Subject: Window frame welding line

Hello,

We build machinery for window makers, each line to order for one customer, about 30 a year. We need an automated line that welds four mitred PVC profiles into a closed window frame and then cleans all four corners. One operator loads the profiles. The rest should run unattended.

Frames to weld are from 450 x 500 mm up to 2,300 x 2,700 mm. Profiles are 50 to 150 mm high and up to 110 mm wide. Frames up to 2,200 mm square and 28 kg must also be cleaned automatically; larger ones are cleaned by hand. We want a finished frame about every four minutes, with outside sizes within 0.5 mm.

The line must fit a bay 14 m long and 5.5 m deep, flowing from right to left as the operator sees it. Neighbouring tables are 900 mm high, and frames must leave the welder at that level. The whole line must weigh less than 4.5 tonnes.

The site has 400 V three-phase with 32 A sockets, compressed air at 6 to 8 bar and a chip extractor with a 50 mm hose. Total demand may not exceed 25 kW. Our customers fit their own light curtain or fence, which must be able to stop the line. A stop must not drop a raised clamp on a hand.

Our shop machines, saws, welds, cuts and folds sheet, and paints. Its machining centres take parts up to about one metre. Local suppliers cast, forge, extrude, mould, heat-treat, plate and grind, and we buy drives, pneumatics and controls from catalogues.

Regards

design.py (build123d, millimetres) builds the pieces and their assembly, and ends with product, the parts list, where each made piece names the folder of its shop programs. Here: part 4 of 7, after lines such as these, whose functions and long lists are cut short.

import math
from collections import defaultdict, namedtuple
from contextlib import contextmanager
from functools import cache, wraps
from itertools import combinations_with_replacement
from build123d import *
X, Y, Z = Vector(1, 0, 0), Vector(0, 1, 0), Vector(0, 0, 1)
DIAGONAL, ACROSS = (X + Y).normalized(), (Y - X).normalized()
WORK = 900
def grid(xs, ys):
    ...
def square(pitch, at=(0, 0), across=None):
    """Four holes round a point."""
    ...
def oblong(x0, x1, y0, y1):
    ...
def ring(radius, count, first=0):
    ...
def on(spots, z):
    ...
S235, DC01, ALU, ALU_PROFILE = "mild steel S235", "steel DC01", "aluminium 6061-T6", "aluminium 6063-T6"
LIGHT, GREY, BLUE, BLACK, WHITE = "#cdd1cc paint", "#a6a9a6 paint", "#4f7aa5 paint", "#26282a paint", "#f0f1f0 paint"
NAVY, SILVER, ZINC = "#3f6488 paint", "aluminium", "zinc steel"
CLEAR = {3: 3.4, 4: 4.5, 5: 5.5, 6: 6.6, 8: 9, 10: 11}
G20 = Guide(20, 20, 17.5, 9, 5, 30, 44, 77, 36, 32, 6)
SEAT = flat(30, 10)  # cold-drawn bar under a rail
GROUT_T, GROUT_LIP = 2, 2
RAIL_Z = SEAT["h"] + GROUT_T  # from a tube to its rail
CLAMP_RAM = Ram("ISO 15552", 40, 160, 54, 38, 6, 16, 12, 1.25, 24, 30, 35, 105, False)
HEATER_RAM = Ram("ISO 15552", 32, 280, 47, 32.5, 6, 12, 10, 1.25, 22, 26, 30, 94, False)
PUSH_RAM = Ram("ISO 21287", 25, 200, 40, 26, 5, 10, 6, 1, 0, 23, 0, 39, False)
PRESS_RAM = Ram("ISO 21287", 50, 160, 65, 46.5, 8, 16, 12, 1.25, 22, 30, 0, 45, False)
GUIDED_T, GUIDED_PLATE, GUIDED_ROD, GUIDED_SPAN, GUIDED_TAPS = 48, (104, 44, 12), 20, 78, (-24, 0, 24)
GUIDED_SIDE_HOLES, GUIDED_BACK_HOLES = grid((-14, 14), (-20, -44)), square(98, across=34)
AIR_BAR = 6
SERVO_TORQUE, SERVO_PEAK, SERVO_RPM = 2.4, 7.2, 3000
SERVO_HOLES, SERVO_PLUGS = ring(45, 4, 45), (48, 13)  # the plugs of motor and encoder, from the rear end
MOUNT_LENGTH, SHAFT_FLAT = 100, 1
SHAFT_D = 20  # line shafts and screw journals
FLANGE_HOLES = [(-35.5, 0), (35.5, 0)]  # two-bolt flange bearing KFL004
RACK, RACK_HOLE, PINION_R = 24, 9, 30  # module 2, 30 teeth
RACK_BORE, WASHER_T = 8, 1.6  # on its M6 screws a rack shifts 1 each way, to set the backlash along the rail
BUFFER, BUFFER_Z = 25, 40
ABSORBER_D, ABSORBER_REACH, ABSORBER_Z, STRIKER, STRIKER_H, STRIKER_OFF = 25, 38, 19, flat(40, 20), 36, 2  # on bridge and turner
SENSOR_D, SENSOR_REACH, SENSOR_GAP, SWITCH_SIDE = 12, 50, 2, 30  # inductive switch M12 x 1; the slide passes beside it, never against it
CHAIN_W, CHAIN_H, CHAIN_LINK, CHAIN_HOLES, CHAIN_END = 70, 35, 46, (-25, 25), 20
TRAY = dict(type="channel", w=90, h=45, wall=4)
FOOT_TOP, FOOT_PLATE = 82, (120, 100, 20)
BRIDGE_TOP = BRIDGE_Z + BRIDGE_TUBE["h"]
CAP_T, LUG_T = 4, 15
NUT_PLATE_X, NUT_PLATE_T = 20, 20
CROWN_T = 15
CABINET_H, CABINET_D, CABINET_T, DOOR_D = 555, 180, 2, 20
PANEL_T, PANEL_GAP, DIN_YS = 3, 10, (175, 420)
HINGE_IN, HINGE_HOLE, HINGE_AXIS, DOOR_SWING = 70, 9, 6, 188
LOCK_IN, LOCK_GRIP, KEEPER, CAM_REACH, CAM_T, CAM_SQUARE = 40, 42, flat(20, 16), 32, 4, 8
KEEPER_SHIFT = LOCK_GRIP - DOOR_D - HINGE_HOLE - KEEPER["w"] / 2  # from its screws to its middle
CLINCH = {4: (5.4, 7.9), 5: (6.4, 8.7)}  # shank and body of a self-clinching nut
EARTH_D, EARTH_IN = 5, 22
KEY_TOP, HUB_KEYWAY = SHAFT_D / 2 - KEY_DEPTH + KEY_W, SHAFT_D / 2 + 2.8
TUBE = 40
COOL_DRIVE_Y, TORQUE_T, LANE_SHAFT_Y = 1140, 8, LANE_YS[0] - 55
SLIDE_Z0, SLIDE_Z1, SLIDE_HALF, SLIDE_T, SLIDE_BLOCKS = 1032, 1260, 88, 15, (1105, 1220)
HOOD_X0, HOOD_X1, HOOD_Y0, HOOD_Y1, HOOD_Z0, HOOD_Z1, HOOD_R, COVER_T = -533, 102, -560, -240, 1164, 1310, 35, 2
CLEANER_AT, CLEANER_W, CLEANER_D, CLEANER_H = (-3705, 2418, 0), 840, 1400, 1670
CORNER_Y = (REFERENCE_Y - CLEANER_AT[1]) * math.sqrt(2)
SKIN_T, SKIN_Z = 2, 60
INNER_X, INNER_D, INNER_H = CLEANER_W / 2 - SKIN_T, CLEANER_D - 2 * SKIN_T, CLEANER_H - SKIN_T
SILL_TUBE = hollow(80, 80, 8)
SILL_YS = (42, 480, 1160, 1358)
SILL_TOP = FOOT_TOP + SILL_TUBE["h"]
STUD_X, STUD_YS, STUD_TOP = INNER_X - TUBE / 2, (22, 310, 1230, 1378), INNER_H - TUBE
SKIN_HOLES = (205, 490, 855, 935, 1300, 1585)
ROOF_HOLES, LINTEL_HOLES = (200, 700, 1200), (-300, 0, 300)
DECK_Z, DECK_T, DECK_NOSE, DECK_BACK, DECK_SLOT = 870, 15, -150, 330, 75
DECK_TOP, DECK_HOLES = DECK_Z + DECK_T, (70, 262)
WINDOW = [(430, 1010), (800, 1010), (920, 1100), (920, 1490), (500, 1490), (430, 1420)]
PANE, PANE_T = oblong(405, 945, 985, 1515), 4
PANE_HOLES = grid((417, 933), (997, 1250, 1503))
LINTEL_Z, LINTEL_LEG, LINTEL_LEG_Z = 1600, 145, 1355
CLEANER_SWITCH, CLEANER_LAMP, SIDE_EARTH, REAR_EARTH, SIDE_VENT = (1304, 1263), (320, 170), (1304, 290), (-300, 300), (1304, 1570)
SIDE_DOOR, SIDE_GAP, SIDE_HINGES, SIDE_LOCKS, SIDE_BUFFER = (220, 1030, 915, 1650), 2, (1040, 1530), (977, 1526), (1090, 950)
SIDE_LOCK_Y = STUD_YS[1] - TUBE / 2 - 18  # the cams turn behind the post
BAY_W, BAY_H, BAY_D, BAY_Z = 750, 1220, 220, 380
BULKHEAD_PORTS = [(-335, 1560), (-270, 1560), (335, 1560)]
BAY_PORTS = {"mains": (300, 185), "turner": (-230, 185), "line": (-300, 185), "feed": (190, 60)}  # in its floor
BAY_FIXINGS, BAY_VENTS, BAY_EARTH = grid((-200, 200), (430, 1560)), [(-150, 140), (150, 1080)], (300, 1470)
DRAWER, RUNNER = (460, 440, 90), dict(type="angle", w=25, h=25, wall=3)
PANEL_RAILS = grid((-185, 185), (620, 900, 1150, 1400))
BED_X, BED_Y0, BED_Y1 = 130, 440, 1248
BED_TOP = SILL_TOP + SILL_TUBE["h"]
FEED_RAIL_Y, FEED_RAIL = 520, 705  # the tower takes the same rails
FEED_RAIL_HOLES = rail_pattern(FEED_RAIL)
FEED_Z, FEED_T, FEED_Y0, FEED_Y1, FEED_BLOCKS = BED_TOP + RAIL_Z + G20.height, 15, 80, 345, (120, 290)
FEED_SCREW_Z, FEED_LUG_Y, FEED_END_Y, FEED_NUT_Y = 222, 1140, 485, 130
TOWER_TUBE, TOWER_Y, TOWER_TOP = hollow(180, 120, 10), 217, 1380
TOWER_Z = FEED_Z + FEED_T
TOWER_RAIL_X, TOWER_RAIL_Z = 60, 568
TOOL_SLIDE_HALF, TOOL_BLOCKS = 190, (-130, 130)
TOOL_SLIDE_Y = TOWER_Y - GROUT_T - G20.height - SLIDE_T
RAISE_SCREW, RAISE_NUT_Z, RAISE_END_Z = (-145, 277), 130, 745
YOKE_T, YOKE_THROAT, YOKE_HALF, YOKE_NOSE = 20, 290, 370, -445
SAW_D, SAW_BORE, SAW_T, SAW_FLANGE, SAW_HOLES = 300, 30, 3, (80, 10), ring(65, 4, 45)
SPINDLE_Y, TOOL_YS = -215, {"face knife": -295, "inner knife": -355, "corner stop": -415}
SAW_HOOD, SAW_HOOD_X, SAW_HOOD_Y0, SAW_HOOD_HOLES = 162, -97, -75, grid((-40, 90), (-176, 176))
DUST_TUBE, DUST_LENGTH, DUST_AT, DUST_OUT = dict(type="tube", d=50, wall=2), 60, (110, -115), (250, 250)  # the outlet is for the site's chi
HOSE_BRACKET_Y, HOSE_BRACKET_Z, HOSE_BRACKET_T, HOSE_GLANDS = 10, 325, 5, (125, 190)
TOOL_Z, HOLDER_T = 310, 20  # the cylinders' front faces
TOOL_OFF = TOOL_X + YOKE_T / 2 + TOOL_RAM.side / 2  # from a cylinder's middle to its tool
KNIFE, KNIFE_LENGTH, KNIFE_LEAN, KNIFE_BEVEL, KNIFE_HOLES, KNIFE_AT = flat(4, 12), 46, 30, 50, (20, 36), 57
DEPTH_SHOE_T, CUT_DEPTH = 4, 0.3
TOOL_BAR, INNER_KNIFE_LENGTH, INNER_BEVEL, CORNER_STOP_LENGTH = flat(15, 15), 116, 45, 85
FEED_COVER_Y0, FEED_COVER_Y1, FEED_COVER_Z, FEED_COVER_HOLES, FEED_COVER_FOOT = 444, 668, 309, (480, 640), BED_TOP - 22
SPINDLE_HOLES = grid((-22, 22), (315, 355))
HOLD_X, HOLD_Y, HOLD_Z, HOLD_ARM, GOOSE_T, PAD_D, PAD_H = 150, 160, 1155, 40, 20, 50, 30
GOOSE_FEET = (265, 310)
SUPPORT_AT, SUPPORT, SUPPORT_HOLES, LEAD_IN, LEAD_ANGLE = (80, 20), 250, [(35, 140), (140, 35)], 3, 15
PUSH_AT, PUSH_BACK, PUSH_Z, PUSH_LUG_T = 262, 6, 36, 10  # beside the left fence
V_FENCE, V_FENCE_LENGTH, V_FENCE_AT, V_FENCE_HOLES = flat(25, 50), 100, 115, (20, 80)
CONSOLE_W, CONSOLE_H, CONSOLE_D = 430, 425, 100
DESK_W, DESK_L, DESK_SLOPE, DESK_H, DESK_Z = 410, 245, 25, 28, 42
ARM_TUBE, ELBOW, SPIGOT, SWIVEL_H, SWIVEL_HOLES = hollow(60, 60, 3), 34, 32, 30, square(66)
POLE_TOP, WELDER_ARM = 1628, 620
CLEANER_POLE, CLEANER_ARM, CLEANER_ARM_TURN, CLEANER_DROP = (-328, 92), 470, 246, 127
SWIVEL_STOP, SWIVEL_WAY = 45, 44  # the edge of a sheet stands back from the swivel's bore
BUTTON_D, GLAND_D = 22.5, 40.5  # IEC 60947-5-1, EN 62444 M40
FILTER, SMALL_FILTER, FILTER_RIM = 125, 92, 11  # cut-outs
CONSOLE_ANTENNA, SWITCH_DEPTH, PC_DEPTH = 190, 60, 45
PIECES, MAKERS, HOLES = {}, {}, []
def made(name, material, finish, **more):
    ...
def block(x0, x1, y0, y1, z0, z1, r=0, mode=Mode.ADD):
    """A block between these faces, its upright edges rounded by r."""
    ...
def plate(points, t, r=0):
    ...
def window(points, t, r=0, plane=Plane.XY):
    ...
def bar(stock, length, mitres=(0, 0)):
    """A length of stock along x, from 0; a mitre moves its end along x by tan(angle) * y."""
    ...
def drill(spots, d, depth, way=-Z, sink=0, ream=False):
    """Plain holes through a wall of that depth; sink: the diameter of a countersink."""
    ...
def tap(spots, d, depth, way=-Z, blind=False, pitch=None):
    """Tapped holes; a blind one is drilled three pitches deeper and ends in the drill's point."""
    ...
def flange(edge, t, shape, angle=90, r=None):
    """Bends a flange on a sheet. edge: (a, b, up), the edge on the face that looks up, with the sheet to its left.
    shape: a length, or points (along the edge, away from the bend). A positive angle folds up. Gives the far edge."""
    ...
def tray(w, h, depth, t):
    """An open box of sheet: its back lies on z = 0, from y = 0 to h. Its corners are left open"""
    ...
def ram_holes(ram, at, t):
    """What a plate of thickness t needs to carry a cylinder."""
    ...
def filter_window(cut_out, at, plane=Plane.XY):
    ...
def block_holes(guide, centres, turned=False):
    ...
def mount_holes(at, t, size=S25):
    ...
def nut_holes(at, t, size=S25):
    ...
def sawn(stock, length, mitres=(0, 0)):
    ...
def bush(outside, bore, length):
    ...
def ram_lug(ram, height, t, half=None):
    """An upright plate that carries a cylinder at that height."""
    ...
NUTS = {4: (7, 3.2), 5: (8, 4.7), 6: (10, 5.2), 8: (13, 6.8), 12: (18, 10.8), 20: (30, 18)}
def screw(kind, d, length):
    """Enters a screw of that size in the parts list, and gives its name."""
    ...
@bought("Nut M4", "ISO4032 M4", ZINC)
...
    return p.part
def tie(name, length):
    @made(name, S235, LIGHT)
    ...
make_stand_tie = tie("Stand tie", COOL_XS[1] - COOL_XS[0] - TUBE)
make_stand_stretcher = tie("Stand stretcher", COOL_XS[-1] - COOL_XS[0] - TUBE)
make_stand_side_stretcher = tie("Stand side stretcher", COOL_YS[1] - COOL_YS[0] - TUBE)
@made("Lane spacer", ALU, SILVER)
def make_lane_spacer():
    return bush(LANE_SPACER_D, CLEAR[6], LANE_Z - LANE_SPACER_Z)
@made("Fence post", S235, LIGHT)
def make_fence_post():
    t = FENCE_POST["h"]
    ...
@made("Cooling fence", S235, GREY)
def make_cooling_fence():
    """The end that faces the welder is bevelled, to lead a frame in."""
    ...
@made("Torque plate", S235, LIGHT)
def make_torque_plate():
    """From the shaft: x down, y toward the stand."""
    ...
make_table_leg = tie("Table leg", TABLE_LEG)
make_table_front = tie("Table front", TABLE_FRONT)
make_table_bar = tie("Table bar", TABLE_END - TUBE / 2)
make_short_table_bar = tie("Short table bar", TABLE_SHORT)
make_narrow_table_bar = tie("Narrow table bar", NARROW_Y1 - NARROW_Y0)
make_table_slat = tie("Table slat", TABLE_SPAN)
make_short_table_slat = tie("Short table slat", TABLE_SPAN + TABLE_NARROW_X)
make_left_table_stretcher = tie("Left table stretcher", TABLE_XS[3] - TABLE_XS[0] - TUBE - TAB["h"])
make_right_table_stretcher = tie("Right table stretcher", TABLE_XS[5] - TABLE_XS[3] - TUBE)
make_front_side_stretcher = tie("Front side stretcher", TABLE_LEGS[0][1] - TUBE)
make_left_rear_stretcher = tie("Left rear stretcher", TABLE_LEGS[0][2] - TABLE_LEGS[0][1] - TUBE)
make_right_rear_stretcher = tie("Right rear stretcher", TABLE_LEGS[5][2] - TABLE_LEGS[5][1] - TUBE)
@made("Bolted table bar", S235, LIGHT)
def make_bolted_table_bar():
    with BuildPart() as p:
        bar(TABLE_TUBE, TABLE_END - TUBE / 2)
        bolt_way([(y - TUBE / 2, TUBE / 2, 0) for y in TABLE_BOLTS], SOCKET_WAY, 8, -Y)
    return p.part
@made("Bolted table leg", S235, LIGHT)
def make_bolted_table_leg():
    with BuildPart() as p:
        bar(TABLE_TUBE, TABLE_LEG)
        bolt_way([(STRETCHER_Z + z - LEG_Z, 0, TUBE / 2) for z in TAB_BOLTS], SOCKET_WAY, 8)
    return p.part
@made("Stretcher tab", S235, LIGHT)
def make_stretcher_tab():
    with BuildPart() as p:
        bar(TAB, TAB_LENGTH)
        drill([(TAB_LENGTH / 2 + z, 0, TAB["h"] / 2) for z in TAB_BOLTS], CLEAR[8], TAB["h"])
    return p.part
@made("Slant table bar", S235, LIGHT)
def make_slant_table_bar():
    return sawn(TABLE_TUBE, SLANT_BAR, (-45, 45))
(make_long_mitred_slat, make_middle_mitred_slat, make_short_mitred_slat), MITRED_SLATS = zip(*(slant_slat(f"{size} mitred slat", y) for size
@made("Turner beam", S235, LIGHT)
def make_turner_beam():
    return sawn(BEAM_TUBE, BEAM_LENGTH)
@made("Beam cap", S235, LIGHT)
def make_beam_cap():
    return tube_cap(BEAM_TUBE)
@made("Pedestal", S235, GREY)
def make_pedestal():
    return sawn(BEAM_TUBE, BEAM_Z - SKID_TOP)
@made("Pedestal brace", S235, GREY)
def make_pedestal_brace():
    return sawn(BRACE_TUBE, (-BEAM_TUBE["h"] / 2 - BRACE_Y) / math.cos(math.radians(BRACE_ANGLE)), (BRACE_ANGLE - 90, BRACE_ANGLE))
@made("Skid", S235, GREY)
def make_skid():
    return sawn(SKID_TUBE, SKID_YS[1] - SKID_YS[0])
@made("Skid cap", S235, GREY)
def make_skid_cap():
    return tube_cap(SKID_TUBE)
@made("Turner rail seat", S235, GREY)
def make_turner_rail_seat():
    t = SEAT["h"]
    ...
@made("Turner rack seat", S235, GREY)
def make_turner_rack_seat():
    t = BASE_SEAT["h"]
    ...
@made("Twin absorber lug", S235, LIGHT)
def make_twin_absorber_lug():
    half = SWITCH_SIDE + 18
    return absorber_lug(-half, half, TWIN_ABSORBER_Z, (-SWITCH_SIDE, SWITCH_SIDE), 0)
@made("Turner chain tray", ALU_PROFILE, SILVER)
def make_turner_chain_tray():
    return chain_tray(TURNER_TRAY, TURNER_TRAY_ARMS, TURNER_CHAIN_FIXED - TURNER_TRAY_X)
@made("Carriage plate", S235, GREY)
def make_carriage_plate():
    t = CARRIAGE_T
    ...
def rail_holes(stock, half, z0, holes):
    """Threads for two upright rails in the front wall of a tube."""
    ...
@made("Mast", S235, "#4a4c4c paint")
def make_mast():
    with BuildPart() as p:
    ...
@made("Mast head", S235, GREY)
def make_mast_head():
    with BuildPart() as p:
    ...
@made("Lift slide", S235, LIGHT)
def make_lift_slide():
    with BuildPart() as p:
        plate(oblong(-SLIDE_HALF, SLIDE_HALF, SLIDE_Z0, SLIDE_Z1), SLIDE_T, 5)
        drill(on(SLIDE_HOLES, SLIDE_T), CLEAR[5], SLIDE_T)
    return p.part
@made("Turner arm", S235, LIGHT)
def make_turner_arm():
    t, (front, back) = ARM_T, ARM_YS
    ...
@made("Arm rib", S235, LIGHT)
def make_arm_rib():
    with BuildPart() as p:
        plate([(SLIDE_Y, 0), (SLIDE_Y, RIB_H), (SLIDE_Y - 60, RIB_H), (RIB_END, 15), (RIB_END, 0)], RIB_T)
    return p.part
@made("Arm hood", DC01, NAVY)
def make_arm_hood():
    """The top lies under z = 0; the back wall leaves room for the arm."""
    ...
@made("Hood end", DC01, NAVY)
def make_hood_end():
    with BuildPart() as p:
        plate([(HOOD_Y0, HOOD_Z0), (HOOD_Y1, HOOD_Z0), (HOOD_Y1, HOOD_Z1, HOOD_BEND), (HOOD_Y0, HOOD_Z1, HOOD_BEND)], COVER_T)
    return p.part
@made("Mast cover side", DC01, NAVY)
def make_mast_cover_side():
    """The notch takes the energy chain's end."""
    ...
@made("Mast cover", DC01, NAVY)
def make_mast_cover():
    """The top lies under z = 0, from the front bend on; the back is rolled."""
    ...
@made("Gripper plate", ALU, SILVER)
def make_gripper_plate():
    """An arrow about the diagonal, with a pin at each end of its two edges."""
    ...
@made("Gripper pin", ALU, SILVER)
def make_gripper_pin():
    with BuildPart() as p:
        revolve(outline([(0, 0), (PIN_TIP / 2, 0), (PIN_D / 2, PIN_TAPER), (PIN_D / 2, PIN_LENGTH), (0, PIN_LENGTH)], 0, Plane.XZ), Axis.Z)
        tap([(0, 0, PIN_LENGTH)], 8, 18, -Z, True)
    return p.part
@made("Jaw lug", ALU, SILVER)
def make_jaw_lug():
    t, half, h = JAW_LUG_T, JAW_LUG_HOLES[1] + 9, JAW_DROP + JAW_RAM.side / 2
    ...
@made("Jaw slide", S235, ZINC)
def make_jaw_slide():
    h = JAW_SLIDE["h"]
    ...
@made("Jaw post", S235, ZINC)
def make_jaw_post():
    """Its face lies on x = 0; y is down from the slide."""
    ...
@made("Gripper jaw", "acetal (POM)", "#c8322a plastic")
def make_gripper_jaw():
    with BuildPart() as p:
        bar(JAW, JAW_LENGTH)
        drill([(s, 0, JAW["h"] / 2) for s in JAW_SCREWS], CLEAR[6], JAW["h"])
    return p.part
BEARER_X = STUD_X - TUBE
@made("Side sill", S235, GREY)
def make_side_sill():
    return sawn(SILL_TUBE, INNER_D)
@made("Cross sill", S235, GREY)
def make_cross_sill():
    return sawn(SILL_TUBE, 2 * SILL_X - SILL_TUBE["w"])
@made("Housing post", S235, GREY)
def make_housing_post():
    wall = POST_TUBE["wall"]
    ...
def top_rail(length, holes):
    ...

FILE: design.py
@made("Roof rail", S235, GREY)
def make_roof_rail():
    return top_rail(INNER_D, [y - SKIN_T for y in ROOF_HOLES])


@made("Roof tie", S235, GREY)
def make_roof_tie():
    half = STUD_X - TUBE / 2
    return top_rail(2 * half, [half + x for x in LINTEL_HOLES])


@made("Deck bearer", S235, GREY)
def make_deck_bearer():
    return top_rail(DECK_BACK - SKIN_T, [y - SKIN_T for y in DECK_HOLES])


SIDE_SKIN_HOLES = grid(STUD_YS, (SKIN_HOLES[0], SKIN_HOLES[2], SKIN_HOLES[-1]))


def window_holes():
    window(WINDOW, SKIN_T, 10)
    drill(on(PANE_HOLES, SKIN_T), CLEAR[4], SKIN_T)


LEFT_SKIN_HOLES = [(y, z) for y, z in SIDE_SKIN_HOLES if (y, z) != (STUD_YS[1], SKIN_HOLES[-1])]
SIDE_AXIS = SIDE_DOOR[1] + SIDE_GAP / 2


@made("Left skin", DC01, GREY)
def make_left_skin():
    t, (y0, y1, z0, z1) = SKIN_T, SIDE_DOOR
    with BuildPart() as p:
        plate(oblong(0, CLEANER_D, SKIN_Z, INNER_H), t)
        window(oblong(y0 - SIDE_GAP, y1 + SIDE_GAP, z0 - SIDE_GAP, z1 + SIDE_GAP), t, 5 + SIDE_GAP)
        filter_window(SMALL_FILTER, SIDE_VENT)
        drill(on(LEFT_SKIN_HOLES, t), CLEAR[5], t)
        drill([(SIDE_AXIS + HINGE_HOLE, z, t) for z in SIDE_HINGES], CLEAR[4], t)
        drill([(*SIDE_BUFFER, t)], CLEAR[6], t)
        drill([(*CLEANER_SWITCH, t)], BUTTON_D, t)
        drill([(*SIDE_EARTH, t)], EARTH_D, t)
    return p.part


@made("Side door", DC01, GREY)
def make_side_door():
    t = SKIN_T
    with BuildPart() as p:
        plate(oblong(*SIDE_DOOR), t, 5)
        window_holes()
        drill([(SIDE_AXIS - HINGE_HOLE, z, t) for z in SIDE_HINGES], CLEAR[4], t)
        drill([(SIDE_LOCK_Y, z, t) for z in SIDE_LOCKS], BUTTON_D, t)
    return p.part


@made("Right skin", DC01, GREY)
def make_right_skin():
    with BuildPart() as p:
        plate(oblong(0, CLEANER_D, SKIN_Z, INNER_H), SKIN_T)
        window_holes()
        drill(on(SIDE_SKIN_HOLES, SKIN_T), CLEAR[5], SKIN_T)
    return p.part


@made("Window pane", "PC", "#86ccf0 plastic")
def make_window_pane():
    with BuildPart() as p:
        plate(PANE, PANE_T, 10)
        drill(on(PANE_HOLES, PANE_T), CLEAR[5], PANE_T)
    return p.part


def post_screws(*rows):
    return grid((-STUD_X, STUD_X), [SKIN_HOLES[k] for k in rows])


FRONT_SKIN_HOLES, REAR_SKIN_HOLES, BULKHEAD_HOLES = post_screws(0, 1, 2), post_screws(0, 2, 5), post_screws(1, 2, 4, 5)
DRAWER_Z = SILL_TOP + TUBE + RUNNER["wall"]  # above the stretchers of the table in front


@made("Front skin", DC01, GREY)
def make_front_skin():
    half = DRAWER[0] / 2 + 3
    with BuildPart() as p:
        plate(oblong(-INNER_X, INNER_X, SKIN_Z, DECK_Z - 1), SKIN_T)
        window(oblong(-half, half, DRAWER_Z - 3, DRAWER_Z + DRAWER[2] + 3), SKIN_T, 2)
        drill(on(FRONT_SKIN_HOLES, SKIN_T), CLEAR[5], SKIN_T)
    return p.part


@made("Rear skin", DC01, GREY)
def make_rear_skin():
    t, half = SKIN_T, BAY_W / 2 + SIDE_GAP
    with BuildPart() as p:
        plate(oblong(-INNER_X, INNER_X, SKIN_Z, INNER_H), t)
        window(oblong(-half, half, BAY_Z - SIDE_GAP, BAY_Z + BAY_H + SIDE_GAP), t, 3)
        drill(on(REAR_SKIN_HOLES, t), CLEAR[5], t)
        drill([(*DUST_OUT, t)], DUST_TUBE["d"], t)
        drill([(*REAR_EARTH, t)], EARTH_D, t)
    return p.part


@made("Dust spigot", S235, GREY)
def make_dust_spigot():
    return sawn(DUST_TUBE, DUST_LENGTH)


BULKHEAD_FIXINGS = [(x + s, z) for x, z in PANEL_RAILS for s in DIN_HOLES]


@made("Bulkhead", "galvanised steel DX51D", "#9a9d9c paint")
def make_bulkhead():
    t = PANEL_T
    with BuildPart() as p:
        plate(oblong(2 - INNER_X, INNER_X - 2, 320, STUD_TOP - 2), t, 5)
        drill(on(BULKHEAD_HOLES, t), CLEAR[5], t)
        drill(on(BULKHEAD_PORTS, t), GLAND_D, t)
        drill(on(BULKHEAD_FIXINGS + BAY_FIXINGS, t), CLINCH[5][0], t)
    return p.part


BAY_Y = STUD_YS[2] + TUBE / 2 + PANEL_T


@made("Cleaner cabinet", DC01, GREY)
def make_cleaner_cabinet():
    t = CABINET_T

    def back(spots):
        return [(x, z - BAY_Z, t) for x, z in spots]

    with BuildPart() as p:
        cabinet_shell(BAY_W, BAY_H, BAY_D)
        drill(back(BULKHEAD_FIXINGS + BAY_FIXINGS), CLEAR[5], t)
        drill(back(BULKHEAD_PORTS), GLAND_D, t)
        drill(back([BAY_EARTH]), EARTH_D, t)
        drill([(x, 0, depth) for x, depth in BAY_PORTS.values()], GLAND_D, t, Y)
        drill([(BAY_W / 2, CLEANER_SWITCH[1] - BAY_Z, CLEANER_SWITCH[0] - BAY_Y)], BUTTON_D, t, -X)
    return p.part


@made("Cleaner cabinet door", DC01, GREY)
def make_cleaner_cabinet_door():
    with BuildPart() as p:
        earthed_door(BAY_W, BAY_H)
        for size, (x, y) in zip((FILTER, SMALL_FILTER), BAY_VENTS):
            filter_window(size, (-x, BAY_H - y))
    return p.part


ROOF_SCREWS = grid((-STUD_X, STUD_X), ROOF_HOLES)


@made("Roof", DC01, GREY)
def make_roof():
    t = SKIN_T
    with BuildPart() as p:
        plate(oblong(-CLEANER_W / 2, CLEANER_W / 2, 0, CLEANER_D), t)
        drill(on(ROOF_SCREWS, t), CLEAR[5], t)
        drill([(CLEANER_POLE[0] + x, CLEANER_POLE[1] + y, t) for x, y in SWIVEL_HOLES], CLEAR[6], t)
        drill([(*CLEANER_POLE, t)], SWIVEL_WAY, t)
        drill([(*CLEANER_LAMP, t)], BUTTON_D, t)
    return p.part


LINTEL_SCREWS = [(x, STUD_TOP + TUBE / 2) for x in LINTEL_HOLES] + [(-STUD_X, SKIN_HOLES[-1])]


@made("Lintel", DC01, BLUE)
def make_lintel():
    leg = LINTEL_LEG - INNER_X
    with BuildPart() as p:
        plate([(-INNER_X, LINTEL_LEG_Z), (leg, LINTEL_LEG_Z), (leg, LINTEL_Z, 60), (INNER_X, LINTEL_Z), (INNER_X, INNER_H), (-INNER_X, INNER_H)], SKIN_T)
        drill(on(LINTEL_SCREWS, SKIN_T), CLEAR[5], SKIN_T)
    return p.part


JAMB_SCREWS = [(STUD_X, z) for z in SKIN_HOLES[3:5]]


@made("Jamb", DC01, BLACK)
def make_jamb():
    inner, top = INNER_X - 55, LINTEL_LEG_Z - 1
    with BuildPart() as p:
        plate([(inner, DECK_TOP + 20), (INNER_X, DECK_TOP + 20), (INNER_X, top), (inner + 20, top), (inner, top - 130)], SKIN_T)
        drill(on(JAMB_SCREWS, SKIN_T), CLEAR[5], SKIN_T)
    return p.part


@made("Chip drawer", DC01, GREY)
def make_chip_drawer():
    w, d, h = DRAWER
    with BuildPart() as p:
        tray(w, d, h, SKIN_T)
        window(oblong(-50, 50, h - 45, h - 20), SKIN_T, 12, Plane.XZ.offset(-SKIN_T))
    return p.part


@made("Drawer runner", S235, GREY)
def make_drawer_runner():
    return sawn(RUNNER, DRAWER[1] - 5)


make_runner_bearer = tie("Runner bearer", SILL_YS[1])


def fence_point(s):
    """Along the right fence, from the frame's corner."""
    return Vector(0, CORNER_Y) - ACROSS * (V_FENCE_AT + s) + DIAGONAL * V_FENCE["w"] / 2


def both_sides(points):
    return [(side * x, y) for side in (-1, 1) for x, y in points]


DECK_BOLTS = [(SUPPORT_AT[0] + x, SUPPORT_AT[1] + y) for x, y in SUPPORT_HOLES] + [(x, HOLD_Y) for x in GOOSE_FEET]
PUSH_LINE = Plane(Vector(0, CORNER_Y) - DIAGONAL * PUSH_AT + ACROSS * (PUSH_BACK + BUFFER + PUSH_RAM.reach), x_dir=DIAGONAL, z_dir=-ACROSS)
PUSH_FEET = (-13, 13)


@made("Deck", S235, "#3a3b3c paint")
def make_deck():
    t, inside = DECK_T, BEARER_X + TUBE / 2 - 1
    half = [(CLEANER_W / 2 - 60, DECK_NOSE), (CLEANER_W / 2, DECK_NOSE + 60), (CLEANER_W / 2, -1), (inside, -1), (inside, DECK_BACK), (DECK_SLOT, DECK_BACK), (DECK_SLOT, 10)]
    with BuildPart() as p:
        plate(half + [(-x, y) for x, y in half[::-1]], t, 4)
        drill(on(both_sides([(BEARER_X, y) for y in DECK_HOLES]), t), CLEAR[5], t)
        drill(on(both_sides(DECK_BOLTS), t), CLEAR[8], t)
        drill([PUSH_LINE.from_local_coords((x, 0, PUSH_LUG_T / 2)) + Z * t for x in PUSH_FEET], CLEAR[5], t)
        tap(on(both_sides([tuple(fence_point(s))[:2] for s in V_FENCE_HOLES]), t), 8, t)
    return p.part


SUPPORT_EDGE = [(0, SUPPORT), (0, 0), (SUPPORT, 0)]


@made("Support plate", S235, "nickel")
def make_support_plate():
    """The two edges that a frame meets are bevelled."""
    t = WORK - DECK_TOP
    with BuildPart() as p:
        plate([(0, 0), (SUPPORT, 0, 5), (0, SUPPORT, 5)], t)
        for way in (X, Y):
            split(bisect_by=Plane((0, 0, t - LEAD_IN), z_dir=Z - way * math.tan(math.radians(LEAD_ANGLE))), keep=Keep.BOTTOM)
        tap(on(SUPPORT_HOLES, t), 8, t)
    return p.part


@made("Push-out lug", ALU, SILVER)
def make_push_out_lug():
    half = PUSH_RAM.side / 2
    with BuildPart() as p:
        plate([(-half, 0), (half, 0), (half, PUSH_Z + half, 4), (-half, PUSH_Z + half, 4)], PUSH_LUG_T)
        ram_holes(PUSH_RAM, (0, PUSH_Z), PUSH_LUG_T)
        tap([(x, 0, PUSH_LUG_T / 2) for x in PUSH_FEET], 5, 12, Y, True)
    return p.part

@made("Corner fence", S235, "nickel")
def make_corner_fence():
    """Its outer end is mitred, to lead the frame in."""
    with BuildPart() as p:
        bar(V_FENCE, V_FENCE_LENGTH, (0, 45))
        drill([(s, 0, V_FENCE["h"] / 2) for s in V_FENCE_HOLES], CLEAR[8], V_FENCE["h"])
    return p.part


def clamp_bracket(back, front):
    """It stands on the deck, outside the frame, and reaches over it."""
    nose, top = HOLD_X + HOLD_ARM, HOLD_Z - DECK_TOP
    with BuildPart() as p:
        plate([*back, (nose, top), (nose, top - 40), *front], GOOSE_T)
        tap([(x, 0, GOOSE_T / 2) for x in GOOSE_FEET], 8, 18, Y, True)
    return p.part


@made("Gooseneck", S235, LIGHT)
def make_gooseneck():
    return clamp_bracket([(325, 0), (325, 190, 15), (260, HOLD_Z - DECK_TOP, 15)], [(225, 225, 10), (250, 180, 10), (250, 0)])


@made("Clamp bracket", S235, "#8f979c paint")
def make_clamp_bracket():
    return clamp_bracket([(365, 0), (365, 115, 5), (275, 115, 10), (275, HOLD_Z - DECK_TOP, 5)], [(215, 205), (215, 0)])


@made("Gooseneck head", S235, LIGHT)
def make_gooseneck_head():
    return ram_lug(CLAMP_RAM, HOLD_ARM, CROWN_T)


@made("Clamp bracket head", S235, "#8f979c paint")
def make_clamp_bracket_head():
    return ram_lug(PRESS_RAM, HOLD_ARM, CROWN_T)


PAD_BAR = dict(type="round", d=PAD_D)


@made("Clamp pad", "acetal (POM)", "black plastic")
def make_clamp_pad():
    with BuildPart() as p:
        bar(PAD_BAR, PAD_H)
        tap([(0, 0, 0)], CLAMP_RAM.thread, PAD_H, X, pitch=CLAMP_RAM.pitch)
    return p.part


# ================================================================ cleaner: slides and tools
@made("Bed beam", S235, GREY)
def make_bed_beam():
    with BuildPart() as p:
        bar(SILL_TUBE, BED_Y1 - BED_Y0)
        for side in (-1, 1):
            tap([(y - BED_Y0, side * SILL_TUBE["w"] / 2, FEED_COVER_FOOT - (SILL_TOP + BED_TOP) / 2) for y in FEED_COVER_HOLES], 5, SILL_TUBE["wall"], -Y * side)
    return p.part


FEED_COVER_X = BED_X + SILL_TUBE["w"] / 2 + COVER_T


@made("Feed cover", DC01, GREY)
def make_feed_cover():
    """It keeps the chips off screw and rails under the cut, and the feed plate runs in beneath it. The top lies under z = 0."""
    t, foot = COVER_T, FEED_COVER_FOOT - FEED_COVER_Z
    a, b, c, d = on(oblong(2 * t - FEED_COVER_X, FEED_COVER_X - 2 * t, FEED_COVER_Y0, FEED_COVER_Y1), 0)
    with BuildPart() as p:
        block(a[0], c[0], a[1], c[1], -t, 0)
        flange((a, b, Z), t, FEED_COVER_Z - BED_TOP - RAIL_Z - 2 * t, -90)
        for edge, side in (((b, c, Z), 1), ((d, a, Z), -1)):
            flange(edge, t, 8 - foot, -90)
            drill([(side * FEED_COVER_X, y, foot) for y in FEED_COVER_HOLES], CLEAR[5], t, -X * side)
    return p.part


@made("Feed rail seat", S235, GREY)
def make_feed_rail_seat():
    t = SEAT["h"]
    with BuildPart() as p:
        bar(SEAT, BED_Y1 - BED_Y0)
        tap([(FEED_RAIL_Y - BED_Y0 + s, 0, t / 2) for s in FEED_RAIL_HOLES], G20.screw, t)
    return p.part


@made("Feed motor lug", S235, GREY)
def make_feed_motor_lug():
    low = SILL_TOP - FEED_SCREW_Z
    with BuildPart() as p:
        plate([(-60, low), (60, low), (60, 48, 6), (-60, 48, 6)], LUG_T)
        mount_holes((0, 0), LUG_T)
    return p.part


@made("Feed end lug", S235, GREY)
def make_feed_end_lug():
    return end_lug(FEED_SCREW_Z - SILL_TOP)


FEED_HOLES = block_holes(G20, grid((-BED_X, BED_X), FEED_BLOCKS), True)


@made("Feed plate", S235, GREY)
def make_feed_plate():
    with BuildPart() as p:
        plate(oblong(-BED_X - 30, BED_X + 30, FEED_Y0, FEED_Y1), FEED_T, 8)
        drill(on(FEED_HOLES, FEED_T), CLEAR[5], FEED_T)
    return p.part


def nut_plate(reach):
    with BuildPart() as p:
        plate([(-40, -38, 10), (40, -38, 10), (40, reach), (-40, reach)], NUT_PLATE_T)
        nut_holes((0, 0), NUT_PLATE_T)
    return p.part


@made("Feed nut plate", S235, GREY)
def make_feed_nut_plate():
    return nut_plate(FEED_Z - FEED_SCREW_Z)


@made("Lift nut plate", S235, GREY)
def make_lift_nut_plate():
    return nut_plate(RAISE_SCREW[1] - TOOL_SLIDE_Y - SLIDE_T)


@made("Tower", S235, GREY)
def make_tower():
    with BuildPart() as p:
        bar(TOWER_TUBE, TOWER_TOP - TOWER_Z)
        rail_holes(TOWER_TUBE, TOWER_RAIL_X, TOWER_RAIL_Z - TOWER_Z, FEED_RAIL_HOLES)
    return p.part


@made("Tower head", S235, GREY)
def make_tower_head():
    with BuildPart() as p:
        plate(oblong(RAISE_SCREW[0] - 50, TOWER_TUBE["w"] / 2, TOWER_Y, TOWER_Y + TOWER_TUBE["h"]), LUG_T, 10)
        mount_holes(RAISE_SCREW, LUG_T)
    return p.part


@made("Lift end lug", S235, GREY)
def make_lift_end_lug():
    return end_lug(-RAISE_SCREW[0] - TOWER_TUBE["w"] / 2)


TOOL_SLIDE_HOLES = block_holes(G20, grid((-TOWER_RAIL_X, TOWER_RAIL_X), TOOL_BLOCKS), True)


@made("Tool slide", S235, GREY)
def make_tool_slide():
    half, out = TOOL_SLIDE_HALF, RAISE_SCREW[0] - 40
    with BuildPart() as p:
        plate([(-90, -half), (90, -half), (90, half), (out, half), (out, RAISE_NUT_Z - 50), (-90, 0)], SLIDE_T, 8)
        drill(on(TOOL_SLIDE_HOLES, SLIDE_T), CLEAR[5], SLIDE_T)
    return p.part


YOKE_SPINDLES = [(SPINDLE_Y + y, side * z) for side in (-1, 1) for y, z in SPINDLE_HOLES]
TOOL_PLACES = [(side, tool, y) for side in (1, -1) for tool, y in TOOL_YS.items() if (side, tool) != (1, "corner stop")]


def tool_holes(side, y):
    return [(y + s, side * (TOOL_Z - z)) for s, z in GUIDED_SIDE_HOLES]


@made("Yoke", S235, "#8b8f8e paint")
def make_yoke():
    """A C round the frame's corner, with the saw in its throat."""
    t, back = YOKE_T, TOOL_SLIDE_Y
    half = [(back, TOOL_SLIDE_HALF - 10), (back - 35, TOOL_SLIDE_HALF - 10, 5), (back - 35, 260, 10), (30, YOKE_HALF, 10), (YOKE_NOSE, YOKE_HALF, 8), (YOKE_NOSE, YOKE_THROAT, 8), (-150, YOKE_THROAT, 30), (-85, 200, 30)]
    with BuildPart() as p:
        plate(half + [(y, -z, *r) for y, z, *r in half[::-1]], t)
        drill([(0, 0, t)], SAW_FLANGE[0] + 4, t)
        drill(on(SAW_HOLES, t), CLEAR[8], t)
        drill(on(YOKE_SPINDLES + [hole for side, _, y in TOOL_PLACES for hole in tool_holes(side, y)], t), CLEAR[6], t)
        tap(on(SAW_HOOD_HOLES, t), 5, t)
    return p.part


@made("Hose bracket", S235, "#8b8f8e paint")
def make_hose_bracket():
    with BuildPart() as p:
        plate([(YOKE_T / 2, -35), (HOSE_GLANDS[-1] + 35, -35, 10), (HOSE_GLANDS[-1] + 35, 35, 10), (YOKE_T / 2, 35)], HOSE_BRACKET_T)
        drill([(x, 0, HOSE_BRACKET_T) for x in HOSE_GLANDS], GLAND_D, HOSE_BRACKET_T)
    return p.part


@made("Saw hood", DC01, GREY)
def make_saw_hood():
    """Its side lies on z = 0, and the yoke closes it; it leaves free only the front of the blade. Its x is the yoke's y."""
    t, deep = COVER_T, -YOKE_T / 2 - SAW_HOOD_X
    a, b, c, d = on(oblong(SAW_HOOD_Y0, SAW_HOOD - 3 * t, 2 * t - SAW_HOOD, SAW_HOOD - 2 * t), t)
    with BuildPart() as p:
        block(a[0], c[0], a[1], c[1], 0, t)
        flange((b, c, Z), t, deep - 2 * t - 0.5)
        for edge in ((a, b, Z), (c, d, Z)):
            flange(flange(edge, t, deep - 4 * t), t, 22, -90)
        drill(on(SAW_HOOD_HOLES, deep), CLEAR[5], t)
        drill([(*DUST_AT, t)], DUST_TUBE["d"], t)
    return p.part


FLANGE_BORE = SAW_BORE + 0.1


@made("Saw flange", "steel C45", "blackened steel")
def make_saw_flange():
    return bush(SAW_FLANGE[0], FLANGE_BORE, SAW_FLANGE[1])


# Across the face knife: x along the feed, y from the cylinder's plate toward the work
KNIFE_WAY = Y.rotate(Axis.Z, -KNIFE_LEAN)
KNIFE_SCREWS = [Vector(0, KNIFE_AT) + KNIFE_WAY * (sum(KNIFE_HOLES) / 2 - s) for s in KNIFE_HOLES]
KNIFE_END = KNIFE_SCREWS[0] + KNIFE_WAY * KNIFE_HOLES[0]
KNIFE_TIP = KNIFE_END + KNIFE_WAY.cross(Z) * KNIFE["h"] / 2
HOLDER_FOOT, HOLDER_FACE = HOLDER_T, TOOL_OFF + KNIFE["w"] / 2 + DEPTH_SHOE_T


@made("Knife holder", ALU, SILVER)
def make_knife_holder():
    """From the cylinder's middle, y toward the work. It is tapped for an upper and for a lower knife."""
    t, back, tip = HOLDER_T, HOLDER_FACE + 16, KNIFE_AT + 13
    with BuildPart() as p:
        plate([(GUIDED_TAPS[0] - 12, 0), (back, 0), (back, tip), (HOLDER_FACE, tip), (HOLDER_FACE, HOLDER_FOOT, 4), (GUIDED_TAPS[0] - 12, HOLDER_FOOT)], t)
        drill([(x, HOLDER_FOOT, t / 2) for x in GUIDED_TAPS[:2]], CLEAR[8], HOLDER_FOOT, -Y)
        tap([(HOLDER_FACE, spot.Y, t / 2 + side * spot.X) for spot in KNIFE_SCREWS for side in (-1, 1)], 5, back - HOLDER_FACE, X)
    return p.part


@made("Face knife", "tool steel O1", "steel")
def make_face_knife():
    """A grooving chisel; its edge lies at x = 0, on the underside."""
    w, h = KNIFE["w"], KNIFE["h"]
    with BuildPart() as p:
        bar(KNIFE, KNIFE_LENGTH)
        split(bisect_by=Plane((0, 0, -h / 2), z_dir=Z.rotate(Axis.Y, -KNIFE_BEVEL)), keep=Keep.BOTTOM)
        drill([(s, w / 2, 0) for s in KNIFE_HOLES], CLEAR[5], w, -Y)
    return p.part


@made("Depth shoe", "stainless steel 304", "stainless steel")
def make_depth_shoe():
    sole, top = KNIFE_TIP.Y - CUT_DEPTH, KNIFE_AT - 15
    with BuildPart() as p:
        plate([(-12, top, 3), (6, top, 3), (KNIFE_TIP.X + 12, sole - 8, 3), (KNIFE_TIP.X + 6, sole, 8), (-4, sole, 8), (-12, sole - 8, 3)], DEPTH_SHOE_T)
        drill([spot + Z * DEPTH_SHOE_T for spot in KNIFE_SCREWS], CLEAR[5], DEPTH_SHOE_T)
    return p.part


BAR_WALL = 12


@made("Bar holder", ALU, SILVER)
def make_bar_holder():
    """From the cylinder's middle. The bar butts on the cylinder's plate, and two set screws hold it in the far corner of its window."""
    t, half, side = HOLDER_T, GUIDED_PLATE[1] / 2, TOOL_BAR["w"] / 2
    nose = TOOL_OFF + (side + BAR_WALL) * math.sqrt(2)
    with BuildPart() as p:
        plate([(GUIDED_TAPS[0] - 13, -half), (nose - half, -half), (nose, 0), (nose - half, half), (GUIDED_TAPS[0] - 13, half)], t, 3)
        window([(TOOL_OFF + x, y) for x, y in ring((side + 0.15) * math.sqrt(2), 4)], t, 0.3)
        drill([(x, 0, t) for x in GUIDED_TAPS[:2]], CLEAR[8], t, sink=18)
        for out in (DIAGONAL, -ACROSS):
            tap([Vector(TOOL_OFF, 0, t / 2) + out * (side + BAR_WALL)], 6, BAR_WALL, -out)
    return p.part


@made("Inner knife", "tool steel O1", "steel")
def make_inner_knife():
    """It stands on its point; the two faces that meet there lie on the profiles, and their lower edges cut."""
    half = TOOL_BAR["w"] / 2
    with BuildPart() as p:
        block(-half, half, -half, half, 0, INNER_KNIFE_LENGTH)
        split(bisect_by=Plane((half, half, 0), z_dir=Z.rotate(Axis((0, 0, 0), ACROSS), INNER_BEVEL)), keep=Keep.TOP)
    return p.part


@made("Corner stop", "steel C45", "blackened steel")
def make_corner_stop():
    return sawn(TOOL_BAR, CORNER_STOP_LENGTH)


# ================================================================ consoles; the front lies on z = 0, y is up
def arm_tube(name, length):
    @made(name, S235, WHITE)
    def make_arm_tube():
        with BuildPart() as p:
            bar(ARM_TUBE, length)
            drill([(x, ARM_TUBE["w"] / 2, 0) for x in (SPIGOT / 2, length - SPIGOT / 2)], CLEAR[5], ARM_TUBE["w"], -Y)
        return p.part
    return make_arm_tube, (name, length)


make_arm_sleeve, ARM_SLEEVE = arm_tube("Arm sleeve", 2 * SPIGOT + 2)
make_console_pole, CONSOLE_POLE = arm_tube("Console pole", POLE_TOP - ELBOW - SWIVEL_H - BRIDGE_TOP - POLE_PAD_T)
make_welder_console_arm, WELDER_CONSOLE_ARM = arm_tube("Welder console arm", WELDER_ARM - 2 * ELBOW)
make_cleaner_console_arm, CLEANER_CONSOLE_ARM = arm_tube("Cleaner console arm", CLEANER_ARM - 2 * ELBOW)
make_console_drop, CONSOLE_DROP = arm_tube("Console drop", CLEANER_DROP)
WELDER_FACE = WELDER_PC, (0, CONSOLE_H - WELDER_PC[1] / 2 - 3), {"Green": (110, 80), "Yellow": (67, 80), "Blue": (24, 80), "Orange": (-19, 80), "Stop": (-110, 80)}
CLEANER_FACE = CLEANER_PC, (40, 255), {"Stop": (-165, 300), "Yellow": (-165, 232), "Green": (-165, 166), "Orange": (-165, 100)}
CONSOLE_TOP_HOLES = [(x, CONSOLE_H, CONSOLE_D / 2 + z) for x, z in SWIVEL_HOLES]


def console_shell(size, at, buttons, antenna=False):
    t, (w, h) = CABINET_T, size
    with BuildPart() as p:
        cabinet_shell(CONSOLE_W, CONSOLE_H, CONSOLE_D)
        window(oblong(at[0] - w / 2 + BEZEL - 1, at[0] + w / 2 - BEZEL + 1, at[1] - h / 2 + BEZEL - 1, at[1] + h / 2 - BEZEL + 1), t, 1)
        drill(on(pc_holes(size, at), t), CLEAR[4], t)
        drill(on([*buttons.values(), (0, DESK_Z - 20)], t), BUTTON_D, t)
        drill(CONSOLE_TOP_HOLES, CLEAR[6], t, -Y)
        drill([(0, CONSOLE_H, CONSOLE_D / 2)], SWIVEL_WAY, t, -Y)
        if antenna:
            drill([(CONSOLE_ANTENNA, CONSOLE_H, CONSOLE_D / 2)], SENSOR_D + 0.5, t, -Y)
    return p.part


@made("Welder console", DC01, LIGHT)
def make_welder_console():
    return console_shell(*WELDER_FACE)


@made("Cleaner console", DC01, "#b9bcb8 paint")
def make_cleaner_console():
    return console_shell(*CLEANER_FACE, True)


@made("Console door", DC01, GREY)
def make_console_door():
    with BuildPart() as p:
        cabinet_door(CONSOLE_W, CONSOLE_H)
    return p.part


@made("Console nut plate", S235, LIGHT)
def make_console_nut_plate():
    """It is welded to the top and to both side walls, and carries the console."""
    half = CONSOLE_W / 2 - CABINET_T
    with BuildPart() as p:
        plate(oblong(-half, half, -42, 42), TORQUE_T)
        drill([(0, 0, TORQUE_T)], 36, TORQUE_T)
        tap(on(SWIVEL_HOLES, TORQUE_T), 6, TORQUE_T)
        tap([(-CONSOLE_ANTENNA, 0, TORQUE_T)], SENSOR_D, TORQUE_T, pitch=1)
    return p.part


DESK_MID = -DESK_L / 2 - 10


@made("Console desk", DC01, GREY)
def make_console_desk():
    """The top lies under z = 0, its back edge on y = 0; the sides are cut to stand on the console's front."""
    t, half, drop = CABINET_T, DESK_W / 2 - 2 * CABINET_T, DESK_H - 2 * CABINET_T
    cut = drop * math.tan(math.radians(DESK_SLOPE))
    with BuildPart() as p:
        block(-half, half, -DESK_L, 0, -t, 0)
        flange(((-half, -DESK_L, 0), (half, -DESK_L, 0), Z), t, drop, -90)
        flange(((half, -DESK_L, 0), (half, 0, 0), Z), t, [(0, 0), (DESK_L, 0), (DESK_L - cut, drop), (0, drop)], -90)
        flange(((-half, 0, 0), (-half, -DESK_L, 0), Z), t, [(0, 0), (DESK_L, 0), (DESK_L, drop), (cut, drop)], -90)
        drill([(x, DESK_MID + y, 0) for x, y in KEYBOARD_HOLES + MOUSE_HOLES], CLEAR[4], t)
        drill([(0, DESK_MID, 0)], BUTTON_D, t)
    return p.part


# ================================================================ putting it together
PLACES, BODIES = defaultdict(list), defaultdict(list, ground=[])
JOINS, JOINTS, STOPS, COUPLES, SPRINGS, DRIVES, CABLES, TOOLS = ([] for _ in range(8))
ORDER, WIRED, RAILS = [[]], {}, defaultdict(list)  # WIRED: where each cable or hose ends, by name; RAILS: the modules of each cabinet
TWINS = {"Heater guard": "Mirrored heater guard"}


def plain(v):
    return [round(k, 4) + 0.0 for k in v]

@cache
def symmetry(name):
    """The axis across which a piece is its own mirror image, and where on it: such a piece serves both hands."""
    part = MAKERS[name]()
    faces, middle = [(face.center(CenterOf.MASS), face.area) for face in part.faces()], part.bounding_box().center()
    for k, axis in ((1, Y), (2, Z), (0, X)):
        images = ((spot - axis * 2 * (spot - middle).dot(axis), area) for spot, area in faces)
        if all(any((image - spot).length < 0.02 and abs(size - area) < 0.5 for spot, area in faces) for image, size in images):
            return k, middle.dot(axis)
    raise ValueError(f"{name} needs a mirrored piece of its own")


class Frame:
    """A place on one of the bodies. Its axes may be left-handed: what is put there is then the mirror image."""

    def __init__(self, origin=(0, 0, 0), x=X, y=Y, z=Z, body="ground"):
        self.origin, self.x, self.y, self.z, self.body = Vector(origin), x, y, z, body

    def way(self, v):
        a, b, c = Vector(v)
        return self.x * a + self.y * b + self.z * c

    def point(self, p):
        return self.origin + self.way(p)

    def at(self, origin=(0, 0, 0), z=Z, x=None):
        x = (Y if abs(z.X) > 0.99 else X) if x is None else x
        return Frame(self.point(origin), self.way(x), self.way(z.cross(x)), self.way(z), self.body)

    def axes(self, x, y):
        return Frame(self.origin, self.way(x), self.way(y), self.z, self.body)

    def of(self, body):
        return Frame(self.origin, self.x, self.y, self.z, body)

    @property
    def hand(self):
        return round(self.x.cross(self.y).dot(self.z))

    def place(self, name, at=(0, 0, 0), z=Z, x=None, **joins):
        """Places a copy and gives its name; weld=, press=, snap=, glue= name what it is joined to."""
        f = self.at(at, z, x)
        origin, axes = f.origin, [f.x, f.y, f.z]
        if f.hand < 0:
            name, (k, middle) = (TWINS[name], (1, 0)) if name in TWINS else (name, symmetry(name))
            origin, axes[k] = origin + axes[k] * 2 * middle, -axes[k]
        PLACES[name].append(Plane(origin, x_dir=axes[0], z_dir=axes[2]).location)
        copy = f"{name}-{len(PLACES[name])}"
        BODIES[self.body].append(copy)
        JOINS.extend([copy, other, how] for how, others in joins.items() for other in ([others] if isinstance(others, str) else others))
        return copy

    def step(self, copies, way=Z, travel=60):
        """A step of the order of assembly; way may be a list of moves, from the place outward."""
        moves = {"path": [plain(self.way(move)) for move in way]} if isinstance(way, list) else {"from": plain(self.way(way)), "travel": travel}
        ORDER[-1].append({"put": list(copies), **moves})
        return copies

    def put(self, name, at=(0, 0, 0), z=Z, x=None, way=None, travel=60, **joins):
        return self.step([self.place(name, at, z, x, **joins)], z if way is None else way, travel)[0]

    def put_all(self, name, spots, z=Z, x=None, way=None, travel=60, apart=False, **joins):
        if apart:
            return [self.put(name, spot, z, x, way, travel, **joins) for spot in spots]
        return self.step([self.place(name, spot, z, x, **joins) for spot in spots], z if way is None else way, travel)

    def screws(self, d, length, spots, z=Z, kind="Cap screw", travel=None, apart=False, way=None):
        return self.put_all(screw(kind, d, length), spots, z, X if abs(z.X) < 1e-6 else Z.cross(z).normalized(), way, travel or length + 2, apart)

    def key_hub(self, z0, screw_z, length, way, travel=40, key="Key"):
        """The key of a hub on this z axis, and the set screw that bears on it."""
        self.put(key, (0, 0, z0), way=way, travel=travel)
        self.screws(5, length, [(KEY_TOP + length, 0, screw_z)], X, "Set screw", 40)

    def fitting(self, name, at, z=Z, t=CABINET_T, travel=45):
        """A button, lock or gland in a wall t thick, with its nut behind."""
        f = self.at(at, z)
        f.put(name, travel=travel)
        f.put("Lock nut M40" if name == "Cable gland" else "Lock nut M22", (0, 0, -t), -Z, travel=travel)

    @contextmanager
    def group(self, name, way=Z, travel=60):
        """What is put within is built aside, then brought here as one."""
        ORDER.append([])
        yield
        steps = ORDER.pop()
        ORDER[-1].append({"group": name, "steps": steps})
        self.step([f"@{name}"], way, travel)

    def joint(self, name, kind, axis=Z, at=(0, 0, 0), limits=None, **more):
        """A joint on this frame's body; gives the same frame on the body that it moves."""
        JOINTS.append({"name": name, "type": kind, "on": self.body, "moves": name, "at": plain(self.point(at)), "axis": plain(self.way(axis)),
                       **({"range": limits} if limits else {}), **more})
        return self.of(name)

    def guide(self, rail_set, at, along, blocks, body, up=Z, seat=None):
        """A profile rail, screwed down, with its ball blocks at these distances along it; seat: the piece of a welded frame that it is grouted on."""
        name, guide, holes = rail_set
        f = self.at(at, up, along).at((0, 0, GROUT_T if seat else 0))
        if seat:
            ORDER[-1].append({"put": [f.place(f"{name} grout", glue=seat)], "in_place": "poured"})
        _, *riders = f.step([f.place(name), *(f.of(body).place(f"Ball block {guide.size}", (s, 0, 0)) for s in blocks)], travel=60 if up == Z else 200)
        length, clear = guide.seat + (7 if not seat else 11 if guide == G20 else 9), guide.block_l / 2 + guide.screw
        covered = {s: k for s in holes for k in blocks if abs(s - k) < clear}
        f.screws(guide.screw, length, [(s, 0, guide.seat) for s in holes if s not in covered], travel=None if up == Z else 200, apart=up != Z)
        for s, k in covered.items():  # the block is run aside for these, and pushes the next one on if it meets it
            way = math.copysign(1, holes[-1] / 2 - k)
            shifts = {rider: way * (s - j) + clear + (guide.block_l + 1) * (j != k) for rider, j in zip(riders, blocks) if way * (j - k) >= 0}
            f.screws(guide.screw, length, [(s, 0, guide.seat)], travel=None if up == Z else 200)
            ORDER[-1][-1]["aside"] = {rider: plain(f.way(X * way * shift)) for rider, shift in shifts.items() if shift > 0}

    def ram(self, ram, name, t, at=(0, 0, 0), speed=150):
        """A cylinder on the near face of a plate t thick."""
        f = self.at(at)
        f.piston(ram, name, -Z, ram.reach + ram.stud + 5, speed)
        step = 10 if ram.screw == 8 else 5
        f.screws(ram.screw, step * ((t + 2 * ram.screw) // step), on(square(ram.ties), t), way=[Z * 60, Y * 500] if ram == HEATER_RAM else None)

    def piston(self, ram, name, way, travel, speed, second=False):
        """A cylinder whose rod, along z, is the joint of that name."""
        pair = self.step([self.place(f"{RAM_NAMES[ram]} cylinder"), self.of(name).place(f"{RAM_NAMES[ram]} rod")], way, travel)
        WIRED[name, second] = self, ram
        if not second:
            self.joint(name, "slide", limits=[0, ram.stroke])
            force = round(math.pi / 4 * ram.bore ** 2 * AIR_BAR / 10)
            DRIVES.append({"joint": name, "by": pair, "rated": force, "peak": round(force * 8 / AIR_BAR), "speed": speed})
            STOPS.extend({"joint": name, "at": end, "between": pair[::-1]} for end in (0, ram.stroke))

    def flange_bearing(self, body, at=(0, 0, 0), x=X, way=None):
        f = self.at(at, x=x)
        f.step([f.place("Flange bearing"), f.of(body).place("Flange bearing ring")], way or Z)
        f.screws(8, 16, on(FLANGE_HOLES, 8), way=way)
        return f.of(body)

    def lock_bearing(self):
        self.screws(5, 5, [(-SHAFT_D / 2 - 5, 0, 23)], -X, "Set screw", 20)

    def screw_drive(self, screw_set, name, nut_at, nut_t, toward, end=None, out=None):
        """A servo and ball screw on the near face of a lug; the screw runs along z, and its nut moves the slide of that name.
        out: the side that the screws are brought in from, where there is no room along z."""
        (title, lead, size, (case, output, ratio, efficiency, longer)), rotor = screw_set, f"{name} screw"
        turning, carried = self.joint(rotor, "hinge"), self.of(name).at((0, 0, nut_at - size.flange_t))
        spindle, nut_copy, _ = self.step([turning.place(f"{title} screw"), carried.place(f"{title} nut"), self.place(f"{title} mount")], -Z, MAKERS[f"{title} screw"]().bounding_box().max.Z + 10)
        self.screws(6, 25, on(size.fixings, LUG_T), apart=True, way=out and [Z * 35, out * 600])
        carried.screws(size.bolt, 22 if nut_t < 15 else 30, on(size.holes, 0), -Z, way=out and [-Z * 40, out * 600])
        coupling = turning.at((0, 0, 10 - MOUNT_LENGTH))
        coupling.put("Coupling", way=-Z)
        motor = self.step([self.place(case, (0, 0, -MOUNT_LENGTH)), turning.place(output, (0, 0, -MOUNT_LENGTH))], -Z)
        coupling.screws(6, 10, [(bore / 2 - SHAFT_FLAT + 10, 0, z) for z, bore in COUPLING_SCREWS], X, "Set screw", 50)
        self.screws(5, 20, on(SERVO_HOLES, -MOUNT_LENGTH - 8), -Z)
        if end:
            self.flange_bearing(rotor, (0, 0, end + 1 + HANGER_T), Y, way=[Z * 45, -Y * 500] if abs(self.z.Z) > 0.5 else None).lock_bearing()
        WIRED[name] = self.at((0, 0, -MOUNT_LENGTH - longer))
        COUPLES.append({"follows": rotor, "drive": name, "ratio": -toward * self.hand * 360 / lead, "between": [spindle, nut_copy], "unit": True})
        servo_drive(name, motor, lead / ratio, 0.9 * efficiency)

    def rack(self, name, holes, way=Z, travel=60):
        copy = self.put(name, way=way, travel=travel)
        self.put_all("Washer M6", [(s, RACK_HOLE, RACK) for s in holes], travel=10)
        self.screws(6, 35, [(s, RACK_HOLE, RACK + WASHER_T) for s in holes], travel=45, apart=True)
        return copy

    def machine_foot(self, at):
        """A levelling foot with its lock nut, screwed up into a foot plate."""
        with self.group(f"machine foot {len(PLACES['Machine foot']) + 1}", -Z, 20):
            self.put("Machine foot", (*at, 0))
            self.put("Nut M20", (*at, FOOT_TOP - FOOT_PLATE[2] - NUTS[20][1]))

    def chain(self, tag, chain_set, tray_name, tray_at, arms, way=Z):
        """A tray along x on its arms, and the energy chain that lies in it."""
        name, fixed, _, _ = chain_set
        WIRED[tag, "chain"] = self, chain_set
        self.put(tray_name, (tray_at, 0, 0), way=way, travel=120)
        self.screws(5, 12, [(tray_at + s, 0, TRAY["wall"]) for s in arms], kind="Sunk screw")
        self.put(name, (fixed, 0, TRAY["wall"]), travel=300)
        self.screws(6, 16, [(fixed, y, 0) for y in CHAIN_HOLES], -Z)

    def chain_end(self, tag, t):
        """The moving end of an energy chain, on the near face of a plate t thick."""
        WIRED[tag, "chain end"] = self
        self.put("Chain end", way=-Z)
        self.screws(6, t + 10, [(0, y, t) for y in CHAIN_HOLES])

    def absorber(self, at):
        """A shock absorber, screwed into a lug from behind and locked."""
        copy = self.put("Shock absorber", (*at, LUG_T), way=-Z)
        self.put(f"Lock nut M{ABSORBER_D}", (*at, 0), -Z, travel=90)
        return copy

    def home_switch(self, name, at, z=Z):
        """An inductive switch that stands out along z."""
        WIRED[name, "home"] = self.at(at, z)
        WIRED[name, "home"].put("Home switch", way=-Z, travel=SENSOR_REACH + 20)
        WIRED[name, "home"].put("Switch nut", (0, 0, -LUG_T), -Z, travel=30)

    def earth(self, tag, sheet, at, z=Z, x=None):
        """A stud that is pressed through a sheet from its outside, with the terminal and nut on it."""
        f = WIRED[tag, "earth"] = self.at(at, z, x)
        f.put("Earth stud", way=-Z, travel=15, press=sheet)
        f.put("Earth terminal", (0, 0, CABINET_T), travel=15)
        f.put("Nut M5", (0, 0, CABINET_T + 1), travel=15)

    def __call__(self, *place, r=None):
        """A point of a cable on this frame's body; r: the radius of its bend there."""
        return self.body, self.point(place), r


FLOOR = Frame()


def servo_drive(name, motor, per_turn, efficiency, torque=SERVO_TORQUE, peak=SERVO_PEAK):
    """A slide that moves so many millimetres for each turn of its servo."""
    push = efficiency * 2000 * math.pi / per_turn
    DRIVES.append({"joint": name, "by": motor, "rated": round(torque * push), "peak": round(peak * push), "speed": round(per_turn * SERVO_RPM / 60), "brake": True})


def stop_pair(name, limits, struck, buffers):
    STOPS.extend({"joint": name, "at": end, "between": [struck, buffer]} for end, buffer in zip(limits, buffers))


def fit_modules(f, tag, names, nuts=False, length=8):
    """A DIN rail on z = 0, and what clips on it from left to right."""
    din = f.put("DIN rail")
    f.screws(5, length, [(x, 0, 1) for x in DIN_HOLES], kind="Button screw")
    if nuts:
        f.put_all("Nut M5", [(x, 0, -CABINET_T) for x in DIN_HOLES], -Z)
    x, copies = DIN_HOLES[0] + 8, []
    RAILS[tag].append([])
    for name in names:
        copies.append(f.place(name, (x + MODULES[name][1] / 2, 0, 0), snap=din))
        WIRED.setdefault((tag, name), []).append(f.at((x + MODULES[name][1] / 2, 0, 0)))
        RAILS[tag][-1].append((WIRED[tag, name][-1], MODULES[name]))
        x += MODULES[name][1] + (DRIVE_GAP if name in DRIVE_MODULES else 2)
    f.step(copies, Z, 200)


def ready_shell(f, shell, w, h, depth=CABINET_D):
    """Nuts for the hinges at +x, and the keeper for the lock's cam at -x."""
    wall, z = w / 2 - CABINET_T, depth - HINGE_HOLE
    f.put_all("Clinch nut M4", [(wall, y, z) for y in hinge_ys(h)], -X, travel=10, press=shell)
    catch = f.put(KEEPERS[min(h, CABINET_H)], (KEEPER["h"] / 2 - wall, keeper_ys(h)[0] - KEEPER_END, z - KEEPER_SHIFT), -X, way=Z, travel=30)
    f.screws(4, 12, [(-w / 2, y, z) for y in keeper_ys(h)], -X, "Button screw")
    return shell, catch


def fit_lock(door, name, at=(0, 0, 0)):
    """A cam lock in a door, its cam toward -x; gives the cam."""
    spindle = door.joint(name, "hinge", at=at).at(at)
    JOINTS[-1]["holds_by"] = door.step([door.place("Door lock", at), spindle.place("Lock spindle")], Z, 50)
    door.put("Lock nut M22", Vector(at) - Z * CABINET_T, -Z, travel=50)
    cam = spindle.put("Lock cam", (0, 0, -LOCK_GRIP - CAM_T), way=-Z)
    spindle.put("Washer M5", (0, 0, -LOCK_GRIP - CAM_T), -Z)
    spindle.screws(5, 10, [(0, 0, -LOCK_GRIP - CAM_T - 1)], -Z, "Button screw")
    return cam
